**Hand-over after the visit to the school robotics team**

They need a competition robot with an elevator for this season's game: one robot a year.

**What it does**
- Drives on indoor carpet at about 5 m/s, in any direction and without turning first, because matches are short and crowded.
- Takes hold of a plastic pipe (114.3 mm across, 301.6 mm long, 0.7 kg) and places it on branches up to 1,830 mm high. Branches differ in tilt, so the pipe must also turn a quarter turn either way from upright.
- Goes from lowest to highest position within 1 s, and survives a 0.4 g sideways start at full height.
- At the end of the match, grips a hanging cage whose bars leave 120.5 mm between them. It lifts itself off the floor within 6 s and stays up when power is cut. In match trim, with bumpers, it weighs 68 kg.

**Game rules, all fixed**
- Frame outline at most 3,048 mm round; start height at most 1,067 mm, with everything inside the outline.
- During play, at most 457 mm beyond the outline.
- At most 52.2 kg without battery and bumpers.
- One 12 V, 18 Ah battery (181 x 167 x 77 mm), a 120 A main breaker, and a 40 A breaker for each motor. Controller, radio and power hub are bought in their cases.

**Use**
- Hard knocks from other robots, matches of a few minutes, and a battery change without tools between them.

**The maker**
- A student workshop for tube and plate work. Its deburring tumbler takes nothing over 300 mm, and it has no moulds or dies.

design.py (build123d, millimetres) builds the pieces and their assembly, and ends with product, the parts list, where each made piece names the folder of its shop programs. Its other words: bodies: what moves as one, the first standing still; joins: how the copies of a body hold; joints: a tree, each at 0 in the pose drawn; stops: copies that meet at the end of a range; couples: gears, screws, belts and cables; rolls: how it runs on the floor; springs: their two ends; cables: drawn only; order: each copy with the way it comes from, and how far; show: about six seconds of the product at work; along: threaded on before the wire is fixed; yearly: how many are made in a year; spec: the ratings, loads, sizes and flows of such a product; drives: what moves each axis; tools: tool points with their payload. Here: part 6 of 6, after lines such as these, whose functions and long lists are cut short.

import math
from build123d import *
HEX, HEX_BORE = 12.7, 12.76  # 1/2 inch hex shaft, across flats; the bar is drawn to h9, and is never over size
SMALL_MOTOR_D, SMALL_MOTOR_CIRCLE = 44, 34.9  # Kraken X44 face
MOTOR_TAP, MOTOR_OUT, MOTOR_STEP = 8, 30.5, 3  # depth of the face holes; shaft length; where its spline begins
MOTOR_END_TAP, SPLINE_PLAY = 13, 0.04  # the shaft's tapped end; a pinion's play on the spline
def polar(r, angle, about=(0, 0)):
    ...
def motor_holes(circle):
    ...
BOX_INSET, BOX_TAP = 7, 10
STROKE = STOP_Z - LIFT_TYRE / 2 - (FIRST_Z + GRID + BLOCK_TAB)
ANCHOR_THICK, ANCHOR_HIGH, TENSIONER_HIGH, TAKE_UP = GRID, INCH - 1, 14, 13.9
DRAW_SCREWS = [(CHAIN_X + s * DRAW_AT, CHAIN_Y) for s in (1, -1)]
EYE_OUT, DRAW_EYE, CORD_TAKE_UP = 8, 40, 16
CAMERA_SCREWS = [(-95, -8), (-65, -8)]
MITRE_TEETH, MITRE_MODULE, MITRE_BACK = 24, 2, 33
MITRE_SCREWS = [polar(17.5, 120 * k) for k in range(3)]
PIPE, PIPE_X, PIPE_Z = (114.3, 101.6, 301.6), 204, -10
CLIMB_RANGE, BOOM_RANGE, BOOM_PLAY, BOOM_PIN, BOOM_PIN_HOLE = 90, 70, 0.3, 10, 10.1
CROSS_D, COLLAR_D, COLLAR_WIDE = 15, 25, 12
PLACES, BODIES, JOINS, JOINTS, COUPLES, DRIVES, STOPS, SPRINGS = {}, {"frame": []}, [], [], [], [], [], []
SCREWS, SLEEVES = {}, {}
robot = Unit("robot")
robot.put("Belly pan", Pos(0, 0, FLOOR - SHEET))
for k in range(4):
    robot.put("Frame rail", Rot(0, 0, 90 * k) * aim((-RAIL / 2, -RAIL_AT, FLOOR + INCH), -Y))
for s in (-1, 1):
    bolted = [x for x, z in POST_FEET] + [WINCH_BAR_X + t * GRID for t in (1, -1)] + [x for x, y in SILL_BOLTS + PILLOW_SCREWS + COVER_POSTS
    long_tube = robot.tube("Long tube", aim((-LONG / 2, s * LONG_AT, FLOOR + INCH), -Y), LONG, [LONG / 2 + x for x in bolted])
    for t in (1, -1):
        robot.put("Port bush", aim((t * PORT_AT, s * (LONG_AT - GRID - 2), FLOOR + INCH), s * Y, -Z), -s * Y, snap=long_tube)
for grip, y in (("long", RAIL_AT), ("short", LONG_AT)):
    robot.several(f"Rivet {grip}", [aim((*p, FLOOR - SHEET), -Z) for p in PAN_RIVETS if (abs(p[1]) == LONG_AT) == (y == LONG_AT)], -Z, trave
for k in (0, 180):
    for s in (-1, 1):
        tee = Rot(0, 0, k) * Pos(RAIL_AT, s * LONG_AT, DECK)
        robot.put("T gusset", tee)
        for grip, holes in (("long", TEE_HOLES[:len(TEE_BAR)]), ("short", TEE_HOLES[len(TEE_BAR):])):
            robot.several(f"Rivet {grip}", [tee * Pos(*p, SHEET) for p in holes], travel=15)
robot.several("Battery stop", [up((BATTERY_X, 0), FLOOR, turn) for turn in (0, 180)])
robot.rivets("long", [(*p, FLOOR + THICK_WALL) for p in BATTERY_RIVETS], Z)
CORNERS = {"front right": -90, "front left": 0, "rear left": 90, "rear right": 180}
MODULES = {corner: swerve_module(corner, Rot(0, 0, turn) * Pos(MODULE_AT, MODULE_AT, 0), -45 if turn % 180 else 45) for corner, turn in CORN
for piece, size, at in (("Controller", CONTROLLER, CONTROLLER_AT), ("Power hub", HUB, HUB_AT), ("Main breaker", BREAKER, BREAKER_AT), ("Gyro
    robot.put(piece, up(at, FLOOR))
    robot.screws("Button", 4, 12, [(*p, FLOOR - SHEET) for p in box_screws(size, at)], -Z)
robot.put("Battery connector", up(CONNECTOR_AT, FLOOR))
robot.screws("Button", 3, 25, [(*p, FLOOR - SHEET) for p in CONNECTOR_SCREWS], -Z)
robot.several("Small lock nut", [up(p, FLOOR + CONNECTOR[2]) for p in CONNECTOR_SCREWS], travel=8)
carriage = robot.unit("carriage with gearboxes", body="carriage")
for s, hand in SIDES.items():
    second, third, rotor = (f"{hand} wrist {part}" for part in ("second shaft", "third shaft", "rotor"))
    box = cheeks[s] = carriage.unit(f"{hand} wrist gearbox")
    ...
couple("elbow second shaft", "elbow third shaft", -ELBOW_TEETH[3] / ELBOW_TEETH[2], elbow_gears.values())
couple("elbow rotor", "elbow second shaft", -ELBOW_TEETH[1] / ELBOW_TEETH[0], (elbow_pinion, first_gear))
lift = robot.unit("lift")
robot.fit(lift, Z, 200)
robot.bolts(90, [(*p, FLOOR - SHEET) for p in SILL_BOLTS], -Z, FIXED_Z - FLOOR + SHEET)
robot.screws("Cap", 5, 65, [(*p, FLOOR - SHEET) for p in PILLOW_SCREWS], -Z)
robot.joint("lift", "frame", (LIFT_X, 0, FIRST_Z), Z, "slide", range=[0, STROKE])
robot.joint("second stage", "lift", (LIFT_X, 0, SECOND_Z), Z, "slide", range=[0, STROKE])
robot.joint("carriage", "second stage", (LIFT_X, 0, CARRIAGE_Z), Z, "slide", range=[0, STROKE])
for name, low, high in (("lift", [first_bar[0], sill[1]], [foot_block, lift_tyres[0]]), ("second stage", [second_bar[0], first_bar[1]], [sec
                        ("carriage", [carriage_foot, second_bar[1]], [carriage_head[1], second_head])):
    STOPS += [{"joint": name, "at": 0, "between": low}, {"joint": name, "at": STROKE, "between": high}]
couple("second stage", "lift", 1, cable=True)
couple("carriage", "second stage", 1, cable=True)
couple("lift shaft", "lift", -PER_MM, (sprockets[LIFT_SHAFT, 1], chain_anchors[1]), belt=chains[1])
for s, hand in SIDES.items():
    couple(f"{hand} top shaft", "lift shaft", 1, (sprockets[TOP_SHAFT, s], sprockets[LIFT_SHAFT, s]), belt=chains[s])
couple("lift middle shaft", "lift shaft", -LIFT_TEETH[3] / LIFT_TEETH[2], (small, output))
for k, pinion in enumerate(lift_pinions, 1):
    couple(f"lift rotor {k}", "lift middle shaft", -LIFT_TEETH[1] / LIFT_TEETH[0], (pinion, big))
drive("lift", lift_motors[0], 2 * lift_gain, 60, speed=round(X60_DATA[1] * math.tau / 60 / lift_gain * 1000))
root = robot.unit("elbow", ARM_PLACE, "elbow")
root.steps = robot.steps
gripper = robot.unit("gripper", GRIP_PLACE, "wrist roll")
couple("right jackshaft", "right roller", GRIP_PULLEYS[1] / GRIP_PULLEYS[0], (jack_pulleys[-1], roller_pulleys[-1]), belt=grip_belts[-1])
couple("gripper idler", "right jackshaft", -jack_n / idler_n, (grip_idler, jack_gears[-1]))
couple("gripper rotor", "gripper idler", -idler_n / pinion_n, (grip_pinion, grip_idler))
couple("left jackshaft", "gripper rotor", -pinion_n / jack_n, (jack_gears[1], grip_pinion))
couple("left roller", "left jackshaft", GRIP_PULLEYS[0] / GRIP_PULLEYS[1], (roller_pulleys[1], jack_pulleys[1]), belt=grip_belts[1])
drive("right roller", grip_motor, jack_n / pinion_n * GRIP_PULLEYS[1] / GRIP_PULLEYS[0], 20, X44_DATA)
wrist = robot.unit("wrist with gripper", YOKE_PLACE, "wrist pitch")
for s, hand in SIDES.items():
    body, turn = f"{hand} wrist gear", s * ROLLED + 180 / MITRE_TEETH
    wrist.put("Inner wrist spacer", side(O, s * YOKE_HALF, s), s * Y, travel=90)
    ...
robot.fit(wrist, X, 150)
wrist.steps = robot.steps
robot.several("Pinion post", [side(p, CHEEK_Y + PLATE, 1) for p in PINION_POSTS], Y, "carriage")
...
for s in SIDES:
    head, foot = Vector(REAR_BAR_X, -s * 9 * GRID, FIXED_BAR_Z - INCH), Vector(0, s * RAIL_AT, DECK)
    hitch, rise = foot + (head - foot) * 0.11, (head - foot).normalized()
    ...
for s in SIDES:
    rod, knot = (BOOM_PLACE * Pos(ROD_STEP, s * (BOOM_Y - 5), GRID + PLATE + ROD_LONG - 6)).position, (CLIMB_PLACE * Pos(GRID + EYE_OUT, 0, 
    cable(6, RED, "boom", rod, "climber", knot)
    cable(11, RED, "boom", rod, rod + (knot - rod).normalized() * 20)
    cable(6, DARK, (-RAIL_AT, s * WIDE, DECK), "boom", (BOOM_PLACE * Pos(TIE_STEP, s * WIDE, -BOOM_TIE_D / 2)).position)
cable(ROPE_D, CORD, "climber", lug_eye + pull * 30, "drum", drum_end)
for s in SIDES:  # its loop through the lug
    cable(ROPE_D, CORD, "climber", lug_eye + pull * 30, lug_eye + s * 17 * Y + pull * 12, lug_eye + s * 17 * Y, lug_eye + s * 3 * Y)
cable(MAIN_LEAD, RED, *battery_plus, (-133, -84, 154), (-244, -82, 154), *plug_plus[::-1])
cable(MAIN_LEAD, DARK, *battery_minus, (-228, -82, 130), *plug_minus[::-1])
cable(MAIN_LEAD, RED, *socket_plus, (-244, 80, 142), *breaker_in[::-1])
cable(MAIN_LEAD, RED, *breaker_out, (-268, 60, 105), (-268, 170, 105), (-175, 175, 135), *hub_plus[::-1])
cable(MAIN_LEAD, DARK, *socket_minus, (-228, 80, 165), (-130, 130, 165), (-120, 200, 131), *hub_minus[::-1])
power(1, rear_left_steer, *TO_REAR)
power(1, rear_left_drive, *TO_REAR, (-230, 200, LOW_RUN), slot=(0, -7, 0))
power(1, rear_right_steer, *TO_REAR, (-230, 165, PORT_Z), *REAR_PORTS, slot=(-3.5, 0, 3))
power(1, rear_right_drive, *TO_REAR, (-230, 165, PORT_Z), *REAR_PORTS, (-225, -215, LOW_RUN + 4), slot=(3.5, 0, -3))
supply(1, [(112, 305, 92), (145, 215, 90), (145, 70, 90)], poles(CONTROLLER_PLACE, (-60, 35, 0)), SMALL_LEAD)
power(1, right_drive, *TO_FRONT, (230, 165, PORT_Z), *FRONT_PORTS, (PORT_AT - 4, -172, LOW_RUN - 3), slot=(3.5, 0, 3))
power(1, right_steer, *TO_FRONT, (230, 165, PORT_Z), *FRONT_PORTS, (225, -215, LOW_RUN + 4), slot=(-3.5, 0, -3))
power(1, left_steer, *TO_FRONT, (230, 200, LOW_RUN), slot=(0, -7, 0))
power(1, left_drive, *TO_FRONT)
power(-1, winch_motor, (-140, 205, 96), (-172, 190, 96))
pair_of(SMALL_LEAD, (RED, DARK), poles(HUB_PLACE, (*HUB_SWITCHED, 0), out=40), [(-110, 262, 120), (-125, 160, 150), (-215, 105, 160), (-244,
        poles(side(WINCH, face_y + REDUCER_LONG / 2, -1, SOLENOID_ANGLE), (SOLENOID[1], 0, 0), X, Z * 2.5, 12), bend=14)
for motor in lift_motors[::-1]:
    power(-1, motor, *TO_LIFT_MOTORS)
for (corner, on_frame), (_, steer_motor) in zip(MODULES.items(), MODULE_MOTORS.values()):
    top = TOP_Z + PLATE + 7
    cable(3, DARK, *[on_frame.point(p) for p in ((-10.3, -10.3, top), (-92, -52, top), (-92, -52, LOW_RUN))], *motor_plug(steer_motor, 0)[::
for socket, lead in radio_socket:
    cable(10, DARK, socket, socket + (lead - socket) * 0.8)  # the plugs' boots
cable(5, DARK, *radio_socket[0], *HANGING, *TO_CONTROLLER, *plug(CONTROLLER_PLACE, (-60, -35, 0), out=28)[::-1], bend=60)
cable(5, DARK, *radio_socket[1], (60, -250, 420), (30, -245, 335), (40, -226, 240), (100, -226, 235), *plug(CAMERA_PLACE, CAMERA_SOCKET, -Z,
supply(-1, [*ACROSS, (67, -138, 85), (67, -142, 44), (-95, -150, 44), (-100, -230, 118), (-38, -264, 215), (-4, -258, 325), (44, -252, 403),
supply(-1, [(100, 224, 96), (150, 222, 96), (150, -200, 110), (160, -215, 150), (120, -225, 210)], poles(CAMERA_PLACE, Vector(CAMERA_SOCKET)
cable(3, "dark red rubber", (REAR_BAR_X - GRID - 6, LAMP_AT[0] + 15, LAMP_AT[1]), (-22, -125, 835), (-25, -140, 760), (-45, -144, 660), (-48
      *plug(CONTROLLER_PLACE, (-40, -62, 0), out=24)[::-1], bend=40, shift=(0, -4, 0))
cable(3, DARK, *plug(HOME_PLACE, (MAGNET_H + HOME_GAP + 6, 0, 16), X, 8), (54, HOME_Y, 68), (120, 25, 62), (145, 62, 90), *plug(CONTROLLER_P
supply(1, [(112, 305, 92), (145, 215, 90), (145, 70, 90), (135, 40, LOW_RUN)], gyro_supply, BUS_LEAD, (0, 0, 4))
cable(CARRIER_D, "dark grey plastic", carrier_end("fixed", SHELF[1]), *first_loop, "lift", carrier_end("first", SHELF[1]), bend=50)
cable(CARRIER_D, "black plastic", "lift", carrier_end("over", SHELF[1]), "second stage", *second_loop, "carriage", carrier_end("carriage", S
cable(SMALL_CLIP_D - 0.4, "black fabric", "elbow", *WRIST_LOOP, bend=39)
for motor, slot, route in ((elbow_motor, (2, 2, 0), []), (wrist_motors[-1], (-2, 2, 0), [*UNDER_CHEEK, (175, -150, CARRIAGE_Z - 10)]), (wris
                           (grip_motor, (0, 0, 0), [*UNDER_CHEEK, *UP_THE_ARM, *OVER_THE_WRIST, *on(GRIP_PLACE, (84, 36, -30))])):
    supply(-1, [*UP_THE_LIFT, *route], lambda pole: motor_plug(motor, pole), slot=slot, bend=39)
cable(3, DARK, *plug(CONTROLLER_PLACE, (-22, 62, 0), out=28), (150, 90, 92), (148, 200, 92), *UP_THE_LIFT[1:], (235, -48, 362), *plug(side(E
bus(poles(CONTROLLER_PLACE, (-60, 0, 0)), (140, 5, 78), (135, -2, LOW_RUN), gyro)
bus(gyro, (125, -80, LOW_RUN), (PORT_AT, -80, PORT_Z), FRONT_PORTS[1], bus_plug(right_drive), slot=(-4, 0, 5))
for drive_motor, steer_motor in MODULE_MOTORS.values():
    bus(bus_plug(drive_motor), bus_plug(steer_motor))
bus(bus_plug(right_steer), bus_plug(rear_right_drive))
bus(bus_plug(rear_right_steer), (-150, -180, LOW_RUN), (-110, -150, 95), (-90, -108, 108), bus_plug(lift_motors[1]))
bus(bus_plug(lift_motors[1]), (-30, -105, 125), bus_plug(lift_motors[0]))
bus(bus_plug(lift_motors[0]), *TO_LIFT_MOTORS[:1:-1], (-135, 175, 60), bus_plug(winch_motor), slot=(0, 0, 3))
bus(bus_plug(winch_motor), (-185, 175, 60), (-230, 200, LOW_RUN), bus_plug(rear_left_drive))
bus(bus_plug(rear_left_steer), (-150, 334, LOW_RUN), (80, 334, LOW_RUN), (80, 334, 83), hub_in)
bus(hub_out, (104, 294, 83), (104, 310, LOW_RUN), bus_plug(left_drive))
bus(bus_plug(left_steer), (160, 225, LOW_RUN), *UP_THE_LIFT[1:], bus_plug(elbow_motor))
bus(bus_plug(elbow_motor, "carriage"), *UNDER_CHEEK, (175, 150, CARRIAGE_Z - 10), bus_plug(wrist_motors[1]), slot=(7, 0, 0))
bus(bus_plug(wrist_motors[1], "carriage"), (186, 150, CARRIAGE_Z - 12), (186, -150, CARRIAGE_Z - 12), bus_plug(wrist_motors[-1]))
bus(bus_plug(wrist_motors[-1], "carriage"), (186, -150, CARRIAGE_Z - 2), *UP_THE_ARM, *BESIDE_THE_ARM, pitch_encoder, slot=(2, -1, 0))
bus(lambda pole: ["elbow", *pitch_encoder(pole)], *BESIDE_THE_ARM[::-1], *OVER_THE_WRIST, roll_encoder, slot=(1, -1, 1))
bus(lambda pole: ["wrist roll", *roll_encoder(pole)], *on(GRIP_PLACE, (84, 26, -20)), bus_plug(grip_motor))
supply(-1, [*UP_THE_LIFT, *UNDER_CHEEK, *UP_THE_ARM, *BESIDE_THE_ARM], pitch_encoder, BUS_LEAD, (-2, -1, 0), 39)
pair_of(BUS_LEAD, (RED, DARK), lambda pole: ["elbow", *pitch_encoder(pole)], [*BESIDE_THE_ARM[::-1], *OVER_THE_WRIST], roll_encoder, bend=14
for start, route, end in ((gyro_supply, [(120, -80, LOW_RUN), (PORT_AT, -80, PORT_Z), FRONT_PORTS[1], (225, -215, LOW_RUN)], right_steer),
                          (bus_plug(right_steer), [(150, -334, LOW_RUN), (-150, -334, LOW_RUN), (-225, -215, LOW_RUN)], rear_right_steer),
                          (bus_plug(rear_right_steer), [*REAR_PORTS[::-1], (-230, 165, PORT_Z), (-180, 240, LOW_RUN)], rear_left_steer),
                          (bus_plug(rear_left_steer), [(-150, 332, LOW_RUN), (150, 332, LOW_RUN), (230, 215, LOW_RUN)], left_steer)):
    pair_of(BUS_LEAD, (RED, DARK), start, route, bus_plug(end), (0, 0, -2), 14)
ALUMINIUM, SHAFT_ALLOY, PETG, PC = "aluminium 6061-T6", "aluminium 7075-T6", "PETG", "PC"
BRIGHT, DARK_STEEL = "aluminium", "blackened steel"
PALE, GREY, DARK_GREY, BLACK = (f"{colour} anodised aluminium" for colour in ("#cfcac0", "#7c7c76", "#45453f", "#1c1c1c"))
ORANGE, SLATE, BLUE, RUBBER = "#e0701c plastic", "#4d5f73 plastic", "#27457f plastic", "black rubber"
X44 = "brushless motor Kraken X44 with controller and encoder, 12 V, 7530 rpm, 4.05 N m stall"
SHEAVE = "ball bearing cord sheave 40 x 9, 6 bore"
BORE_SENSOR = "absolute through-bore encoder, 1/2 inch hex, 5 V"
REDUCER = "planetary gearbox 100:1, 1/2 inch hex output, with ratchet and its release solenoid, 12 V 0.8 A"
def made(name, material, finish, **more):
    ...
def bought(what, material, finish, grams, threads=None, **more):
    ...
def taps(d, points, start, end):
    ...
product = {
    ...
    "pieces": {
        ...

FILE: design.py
        "Battery connector": bought("battery connector pair Anderson SB50, 120 A, for 6 AWG", "PC and copper", "red plastic", 90),
        "Small lock nut": {"bought": "ISO10511 M3"},
        "Cheek plate": made("Cheek plate", ALUMINIUM, BRIGHT),
        "Bearing hex outer": bought("flanged ball bearing FR8ZZ, 1/2 inch hex bore, 28.575 x 7.95", "steel", "steel", 15),
        "Bearing hex inner": bought("flanged ball bearing FR8ZZ, 1/2 inch hex bore, 28.575 x 7.95", "steel", "steel", 7),
        "Pinion 12T": bought("spur pinion 20 DP, 12 teeth, 8 mm bore, hardened", "steel", DARK_STEEL, 9),
        "Bearing FR8 outer": bought("flanged ball bearing FR8ZZ, 12.7 x 28.575 x 7.95", "steel", "steel", 15),
        "Bearing FR8 inner": bought("flanged ball bearing FR8ZZ, 12.7 x 28.575 x 7.95", "steel", "steel", 8),
        "Wrist drive shaft": made("Wrist drive shaft", SHAFT_ALLOY, BRIGHT),
        "Gear 40T": bought("spur gear 20 DP, 40 teeth, 1/2 inch hex bore", "aluminium 7075-T6", DARK_GREY, 34),
        "Gear 18T": bought("spur gear 20 DP, 18 teeth, 1/2 inch hex bore, hardened", "steel", DARK_STEEL, 20),
        "Gear 44T": bought("spur gear 20 DP, 44 teeth, 1/2 inch hex bore", "aluminium 7075-T6", DARK_GREY, 41),
        "Small pulley": made("Small pulley", PETG, "black plastic"),
        "Cheek post": made("Cheek post", ALUMINIUM, BRIGHT),
        "Inner plate": made("Inner plate", ALUMINIUM, BRIGHT),
        "Elbow encoder": bought(BORE_SENSOR, "PC", "black plastic", 10),
        "Elbow encoder hub": bought(BORE_SENSOR, "acetal (POM)", "black plastic", 2),
        "Carriage bar": made("Carriage bar", ALUMINIUM, PALE),
        "Tube plug": made("Tube plug", ALUMINIUM, BRIGHT),
        "Eye bolt short": bought("small steel eye screw M5 x 12", "steel", "zinc steel", 7, [{"male": True, "d": 5, "pitch": 0.8, "from": [0, 0, 0], "to": [0, 0, -12]}]),
        "Cranked bracket": made("Cranked bracket", PETG, "black plastic"),
        "Carrier bracket": made("Carrier bracket", PETG, "black plastic"),
        "Elbow second shaft": made("Elbow second shaft", SHAFT_ALLOY, BRIGHT),
        "Gear 60T": bought("spur gear 20 DP, 60 teeth, 1/2 inch hex bore", "aluminium 7075-T6", DARK_GREY, 72),
        "Elbow third shaft": made("Elbow third shaft", SHAFT_ALLOY, BRIGHT),
        "End washer": bought("fender washer 5.3 x 18 x 1.2", "steel", DARK_STEEL, 2.2),
        "Shaft cap": made("Shaft cap", ALUMINIUM, BRIGHT),
        "Carriage side": made("Carriage side", ALUMINIUM, PALE),
        "Guide block": made("Guide block", ALUMINIUM, BRIGHT),
        "Guide roller": {"bought": "BEARING 626"},
        "Side roller": {"bought": "BEARING 685"},
        "Dowel": {"bought": "ISO2338 5x16"},
        "Short bar": made("Short bar", ALUMINIUM, PALE),
        "Pad": bought("push-in rubber bumper 20 x 4", "rubber", RUBBER, 1.5),
        "Top buffer": bought("push-in rubber bumper 20 x 25", "rubber", RUBBER, 8),
        "Stage rail": made("Stage rail", ALUMINIUM, PALE),
        "Sheave block": made("Sheave block", ALUMINIUM, BLACK),
        "Sheave": bought(SHEAVE, "acetal (POM)", "black plastic", 13),
        "Sheave hub": bought(SHEAVE, "steel", "steel", 8),
        "Sheave pin": {"bought": "ISO2338 6x16"},
        "Lock nut": {"bought": "ISO7040 M5"},
        "First bottom bar": made("First bottom bar", ALUMINIUM, PALE),
        "Anchor plug": made("Anchor plug", ALUMINIUM, BRIGHT),
        "Chain anchor": made("Chain anchor", ALUMINIUM, BRIGHT, threads=taps(5, DRAW_SCREWS, ANCHOR_HIGH / 2, -ANCHOR_HIGH / 2)),
        "Chain tensioner": made("Chain tensioner", ALUMINIUM, BRIGHT),
        "Chain pin": bought("hardened pin for size 25 roller links, 2.3 x 14", "steel", "steel", 0.5),
        "Jam nut": {"bought": "ISO4035 M5"},
        "First rear bar": made("First rear bar", ALUMINIUM, PALE),
        "Cord anchor": made("Cord anchor", ALUMINIUM, BRIGHT),
        "Draw eye": bought("small steel eye screw M5 x 40", "steel", "zinc steel", 11, [{"male": True, "d": 5, "pitch": 0.8, "from": [0, 0, 0], "to": [0, 0, -DRAW_EYE]}]),
        "Stage plate": made("Stage plate", ALUMINIUM, BRIGHT),
        "Stage stop": made("Stage stop", ALUMINIUM, BRIGHT),
        "Rivet stop": bought("steel blind rivet 3/16 inch, grip 7/16 inch", "steel", "zinc steel", 3, set=True),
        "Stage tyre": bought("rubber buffer ring 12 x 20 x 9", "rubber", RUBBER, 2.2),
        "Eye bolt long": bought("small steel eye screw M5 x 35", "steel", "zinc steel", 10, [{"male": True, "d": 5, "pitch": 0.8, "from": [0, 0, 0], "to": [0, 0, -35]}]),
        "Wide bar": made("Wide bar", ALUMINIUM, PALE),
        "Buffer": bought("push-in rubber bumper 20 x 33", "rubber", RUBBER, 11),
        "Home sensor": bought("Hall-effect limit switch on its foot, 8 mm range with a 6 x 3 magnet, 5 V, open collector", "PBT-GF30", "black plastic", 14),
        "Signal lamp": bought("robot signal light, amber LED, 12 V 0.06 A", "PC", "#ff8a1e plastic", 30, taps(5, [(0, 0)], 0, 12)),
        "Fixed rail": made("Fixed rail", ALUMINIUM, PALE),
        "Strut gusset": made("Strut gusset", ALUMINIUM, BRIGHT),
        "Lift plate": made("Lift plate", ALUMINIUM, BRIGHT),
        "Lift stop": made("Lift stop", ALUMINIUM, BRIGHT),
        "Lift tyre": bought("rubber buffer ring 12 x 25 x 9", "rubber", RUBBER, 4),
        "Cable clip": bought("nylon P-clip 16", "PA6", "black plastic", 1.5),
        "Small cable clip": bought("nylon P-clip 10", "PA6", "black plastic", 1),
        "Sprocket": bought("hub sprocket for size 25 chain, 18 teeth, 1/2 inch hex bore", "aluminium 7075-T6", DARK_GREY, 14),
        "Lift shaft": made("Lift shaft", SHAFT_ALLOY, BRIGHT),
        "Pillow block": made("Pillow block", ALUMINIUM, BRIGHT),
        "Top shaft": made("Top shaft", SHAFT_ALLOY, BRIGHT),
        "Shaft hanger": made("Shaft hanger", ALUMINIUM, BRIGHT),
        "Chain": bought("size 25 chain, 245 pitches, open", "steel", "grey steel", 220),
        "Lift middle shaft": made("Lift middle shaft", SHAFT_ALLOY, BRIGHT),
        "Gear 50T": bought("spur gear 20 DP, 50 teeth, 1/2 inch hex bore", "aluminium 7075-T6", DARK_GREY, 52),
        "Lift post": made("Lift post", ALUMINIUM, BRIGHT),
        "Lift outer plate": made("Lift outer plate", ALUMINIUM, BRIGHT),
        "Elbow spacer": made("Elbow spacer", PETG, BLUE),
        "Elbow pulley": made("Elbow pulley", PETG, BLUE),
        "Wrist yoke": made("Wrist yoke", SHAFT_ALLOY, BRIGHT),
        "Mitre gear": bought("mitre gear, module 2, 24 teeth, bored for a 6802", "steel", DARK_STEEL, 105, taps(4, MITRE_SCREWS, -MITRE_BACK, 7 - MITRE_BACK)),
        "Circlip": bought("retaining ring for a 15 mm shaft", "spring steel", DARK_STEEL, 0.8, flexible=True),
        "Gripper back plate": made("Gripper back plate", ALUMINIUM, BLACK),
        "End block": made("End block", ALUMINIUM, BLACK),
        "Gripper fore plate": made("Gripper fore plate", ALUMINIUM, BLACK),
        "Gripper bottom plate": made("Gripper bottom plate", PC, "clear"),
        "Roller tube": made("Roller tube", PC, "clear"),
        "Dark wheel": bought("compliant wheel 76.2 x 25.4", "TPE", "#2c2f2a rubber", 70),
        "Roller axle": made("Roller axle", ALUMINIUM, BRIGHT),
        "Roller pulley": made("Roller pulley", PETG, ORANGE),
        "Roller shim": bought("shim ring DIN 988, 10 x 16 x 1.6", "steel", "steel", 1.5),
        "Roller screw": {"bought": "TAPPING 2.9x9.5"},
        "Right gripper belt": bought("timing belt HTD 5M, 9 wide, endless, 320 long", "rubber", RUBBER, 9),
        "Hex collar": bought("set collar, 1/2 inch hex bore", "aluminium", BLACK, 11, [{"male": False, "d": 4, "pitch": 0.7, "from": [COLLAR_D / 2, 0, COLLAR_WIDE / 2], "to": [HEX_BORE / 2, 0, COLLAR_WIDE / 2]}]),
        "Green wheel": bought("compliant wheel 76.2 x 25.4", "TPE", "#6fae5a rubber", 70),
        "Left gripper belt": bought("timing belt HTD 5M, 9 wide, endless, 355 long", "rubber", RUBBER, 10),
        "Gripper top plate": made("Gripper top plate", PC, "clear"),
        "Idler bolt": {"bought": "ISO10642 M6x30", "finish": DARK_STEEL},
        "Small motor": bought(X44, "aluminium and copper", "black paint", 313, taps(5, motor_holes(SMALL_MOTOR_CIRCLE), 0, -MOTOR_TAP)),
        "Small motor shaft": bought(X44, "steel", "steel", 27, taps(5, [(0, 0)], MOTOR_OUT, MOTOR_OUT - MOTOR_END_TAP)),
        "Gripper idler spacer": made("Gripper idler spacer", ALUMINIUM, BRIGHT),
        "Idler 28T": bought("spur gear 20 DP, 28 teeth, 15 mm bearing bore", "aluminium 7075-T6", BLACK, 21),
        "Large lock nut": {"bought": "ISO7040 M6"},
        "Spare pulley": made("Small pulley", PETG, ORANGE),
        "Outrigger post": made("Outrigger post", ALUMINIUM, BRIGHT),
        "Outrigger plate": made("Outrigger plate", PC, "clear"),
        "Long jackshaft": made("Long jackshaft", SHAFT_ALLOY, BLACK),
        "Jackshaft": made("Jackshaft", SHAFT_ALLOY, BLACK),
        "Long set screw": {"bought": "ISO4026 M4x6"},
        "Wrist axle": made("Wrist axle", SHAFT_ALLOY, BRIGHT),
        "Set screw": {"bought": "ISO4026 M4x5"},
        "Inner wrist spacer": made("Inner wrist spacer", ALUMINIUM, BRIGHT),
        "Middle wrist spacer": made("Middle wrist spacer", ALUMINIUM, BRIGHT),
        "Wrist pulley": made("Wrist pulley", PETG, "#8a4a2a plastic"),
        "Outer wrist spacer": made("Outer wrist spacer", ALUMINIUM, BRIGHT),
        "Arm tie": made("Arm tie", ALUMINIUM, BLACK),
        "Arm tube": made("Arm tube", ALUMINIUM, PALE),
        "Arm plate": made("Arm plate", ALUMINIUM, BRIGHT),
        "Wrist plate": made("Wrist plate", ALUMINIUM, BRIGHT),

        "Tie clamp": made("Tie clamp", ALUMINIUM, BLACK),
        "Elbow axle": made("Elbow axle", SHAFT_ALLOY, BRIGHT),
        "Elbow gear": bought("spur gear 20 DP, 70 teeth, 1/2 inch hex bore and bolt circle", "aluminium 7075-T6", BLACK, 150),
        "Pinion post": made("Pinion post", ALUMINIUM, BLACK),
        "Pinion plate": made("Pinion plate", ALUMINIUM, BLACK),
        "Pivot cap": made("Pivot cap", PETG, "black plastic"),
        "Arm belt": bought("timing belt HTD 5M, 9 wide, endless, 570 long", "rubber", RUBBER, 17),
        "Carriage belt": bought("timing belt HTD 5M, 9 wide, endless, 270 long", "rubber", RUBBER, 8),
        "Pipe": bought("game piece, 4 inch PVC pipe, 301.6 long", "PVC", "#e6dcc8 plastic", 700, prop=True),
        "Rear post": made("Rear post", ALUMINIUM, GREY),
        "Post crush block": made("Post crush block", PETG, "black plastic"),
        "Strut": made("Strut", ALUMINIUM, PALE),
        "Panel ear": made("Panel ear", PETG, SLATE),
        "Strut foot": made("Strut foot", PETG, BLUE),
        "Foot sleeve": bought("spacer sleeve 5.2 x 8 x 6.6", "steel", "zinc steel", 1.5),
        "Boom gusset": made("Boom gusset", ALUMINIUM, BRIGHT),
        "Radio plate": made("Radio plate", PETG, "#b9a78c plastic"),
        "Radio": bought("robot radio, 12 V 6 W, two Ethernet ports", "aluminium", "#33352f paint", 260),
        "Radio tie": bought("nylon tie 4.8 x 300", "PA6", "light grey plastic", 1.6, flexible=True),
        "Camera bracket": made("Camera bracket", PETG, ORANGE),
        "Emblem disc": made("Emblem disc", ALUMINIUM, BRIGHT),
        "Camera": bought("vision camera Limelight, 12 V 8 W, Ethernet", "aluminium", "black paint", 115, taps(4, CAMERA_SCREWS, 0, BOX_TAP)),
        "Winch block": made("Winch block", ALUMINIUM, BRIGHT),
        "Reducer": bought(REDUCER, "aluminium and steel", "black paint", 480),
        "Reducer output": bought(REDUCER, "steel", "steel", 85),
        "Reducer input": bought(REDUCER, "steel", "steel", 55),
        "Drum": made("Drum", ALUMINIUM, BRIGHT),
        "Climber arm": made("Climber arm", ALUMINIUM, PALE),
        "Head plug": made("Head plug", ALUMINIUM, BRIGHT),
        "Rope lug": made("Rope lug", ALUMINIUM, BRIGHT),
        "Climber cheek": made("Climber cheek", ALUMINIUM, BRIGHT),
        "Climber bush": made("Climber bush", "acetal (POM)", "#2a6f78 plastic"),
        "Climber foot": made("Climber foot", ALUMINIUM, BRIGHT),
        "Barb": made("Barb", PC, "clear"),
        "Hook pin": made("Hook pin", ALUMINIUM, BRIGHT),
        "Hook spacer": made("Hook spacer", "acetal (POM)", "white plastic"),
        "Hook": made("Hook", PC, "clear"),
        "Hook spring": made("Hook spring", "spring steel", "steel"),
        "Cross shaft": made("Cross shaft", "steel C45", DARK_STEEL),
        "Shaft collar": bought("set collar, 15 bore", "aluminium", BLACK, 10, [{"male": False, "d": 4, "pitch": 0.7, "from": [COLLAR_D / 2, 0, COLLAR_WIDE / 2], "to": [CROSS_D / 2, 0, COLLAR_WIDE / 2]}]),
        "Boom": made("Boom", ALUMINIUM, BRIGHT),
        "Boom tie": made("Boom tie", SHAFT_ALLOY, BLACK),
        "Boom rest": made("Boom rest", SHAFT_ALLOY, BLACK),
        "Boom pin": made("Boom pin", "steel C45", DARK_STEEL),
        "Square crush block": made("Square crush block", PETG, "black plastic"),
        "Cage guide": made("Cage guide", PC, "clear"),
        "Elastic rod": made("Elastic rod", SHAFT_ALLOY, BLACK),
        "Deck post": made("Deck post", ALUMINIUM, BLACK),
        "Panel cap": made("Panel cap", PETG, SLATE),
        "Cover leg": made("Cover leg", ALUMINIUM, BLACK),
        "Cover": made("Cover", PC, "smoked clear"),
        "Battery": bought("sealed lead-acid battery 12 V 18 Ah", "ABS and lead", "dark grey plastic", 5800),
        "Battery strap": bought("hook-and-loop strap, 25 wide", "webbing", "black fabric", 18, flexible=True),
        **{name: made(name, ALUMINIUM, BLACK) for name in SLEEVES},
        **{name: {"bought": f"{'ISO4762' if head == 'Cap' else 'ISO7380'} M{d}x{length}", "finish": DARK_STEEL} for name, (head, d, length) in SCREWS.items()},
    },
    "bodies": BODIES,
    "joins": JOINS,
    "joints": JOINTS,
    "stops": STOPS,
    "couples": COUPLES,
    "springs": SPRINGS,
    "drives": DRIVES,
    "order": robot.steps,
    # Supply: battery, 12 V 18 Ah -> 6 AWG -> battery connector -> main breaker, 120 A -> 6 AWG -> hub. The breaker's trip button is the stop: it cuts every drive.
    # Motor rails, 12 V, each behind a 40 A breaker, on a red and black pair of 12 AWG; each motor holds its own driver and rotor encoder:
    #   4 wheel and 4 steering motors (those on the right through the ports in the long tubes), 2 lift motors and the winch motor;
    #   the elbow motor, 2 wrist motors and the gripper motor through both cable chains.
    # Fused rails, 12 V, 18 to 22 AWG: controller 10 A, radio 5 A, camera 5 A, gyro with steering encoders 3 A, wrist encoders 3 A.
    # Current limits, which the drives' peaks follow: wheels 80 A, lift 60 A, elbow 45 A, steering 40 A, wrist, rollers and winch 20 A.
    # The hub's switched channel, 12 V 3 A, 18 AWG: the solenoid that frees the winch's ratchet; the controller switches it over the bus. Without power the ratchet holds.
    # CAN bus, yellow and green: controller, gyro, right modules, lift motors, winch, rear left module, hub, front left module, elbow and wrist motors,
    #   pitch and roll encoders, gripper motor; 120 ohms at each end, and the hub's own resistor switched off. Each steering encoder takes its fused 12 V and the bus on one four-core lead.
    # Controller's inputs: elbow encoder, 5 V, through the cable chains, and home sensor, open collector. Its lamp output, 12 V 0.1 A: signal lamp.
    # Ethernet: controller to radio, radio to camera. There are no fans.
    "cables": CABLES,
    "tools": [{"on": "Gripper top plate-1", "at": grip.point((PIPE_X, 0, PIPE_Z)), "payload_kg": 0.7}],
    "rolls": {"along": [*polar(1, 45), 0], "wheels": [[f"{corner} wheel", f"Tread-{k}"] for k, corner in enumerate(CORNERS, 1)]},
    "spec": {
        "grams": 54000,  # an estimate, with battery and pipe: the season's limit is 52.2 kg without them
        "volts": 12,
        "loads": [{"on": barb, "newtons": 920, "way": [-1, 0, 0]}],  # 670 N of robot and bumpers, levered by the cage between head and foot
    },
    "show": [
        {"move": {"roll": 300, "lift": STROKE, "elbow": 30, "wrist pitch": 20, "wrist roll": 90}, "seconds": 2},
        {"move": {"elbow": 65, "wrist pitch": 35, "wrist roll": 0, "right roller": 720, "climber": CLIMB_RANGE}, "seconds": 2},
        {"move": {"lift": 0, "elbow": 0, "wrist pitch": 0, "boom": BOOM_RANGE, **{f"{corner} steering": -45 for corner in CORNERS}}, "seconds": 2},
    ],
}
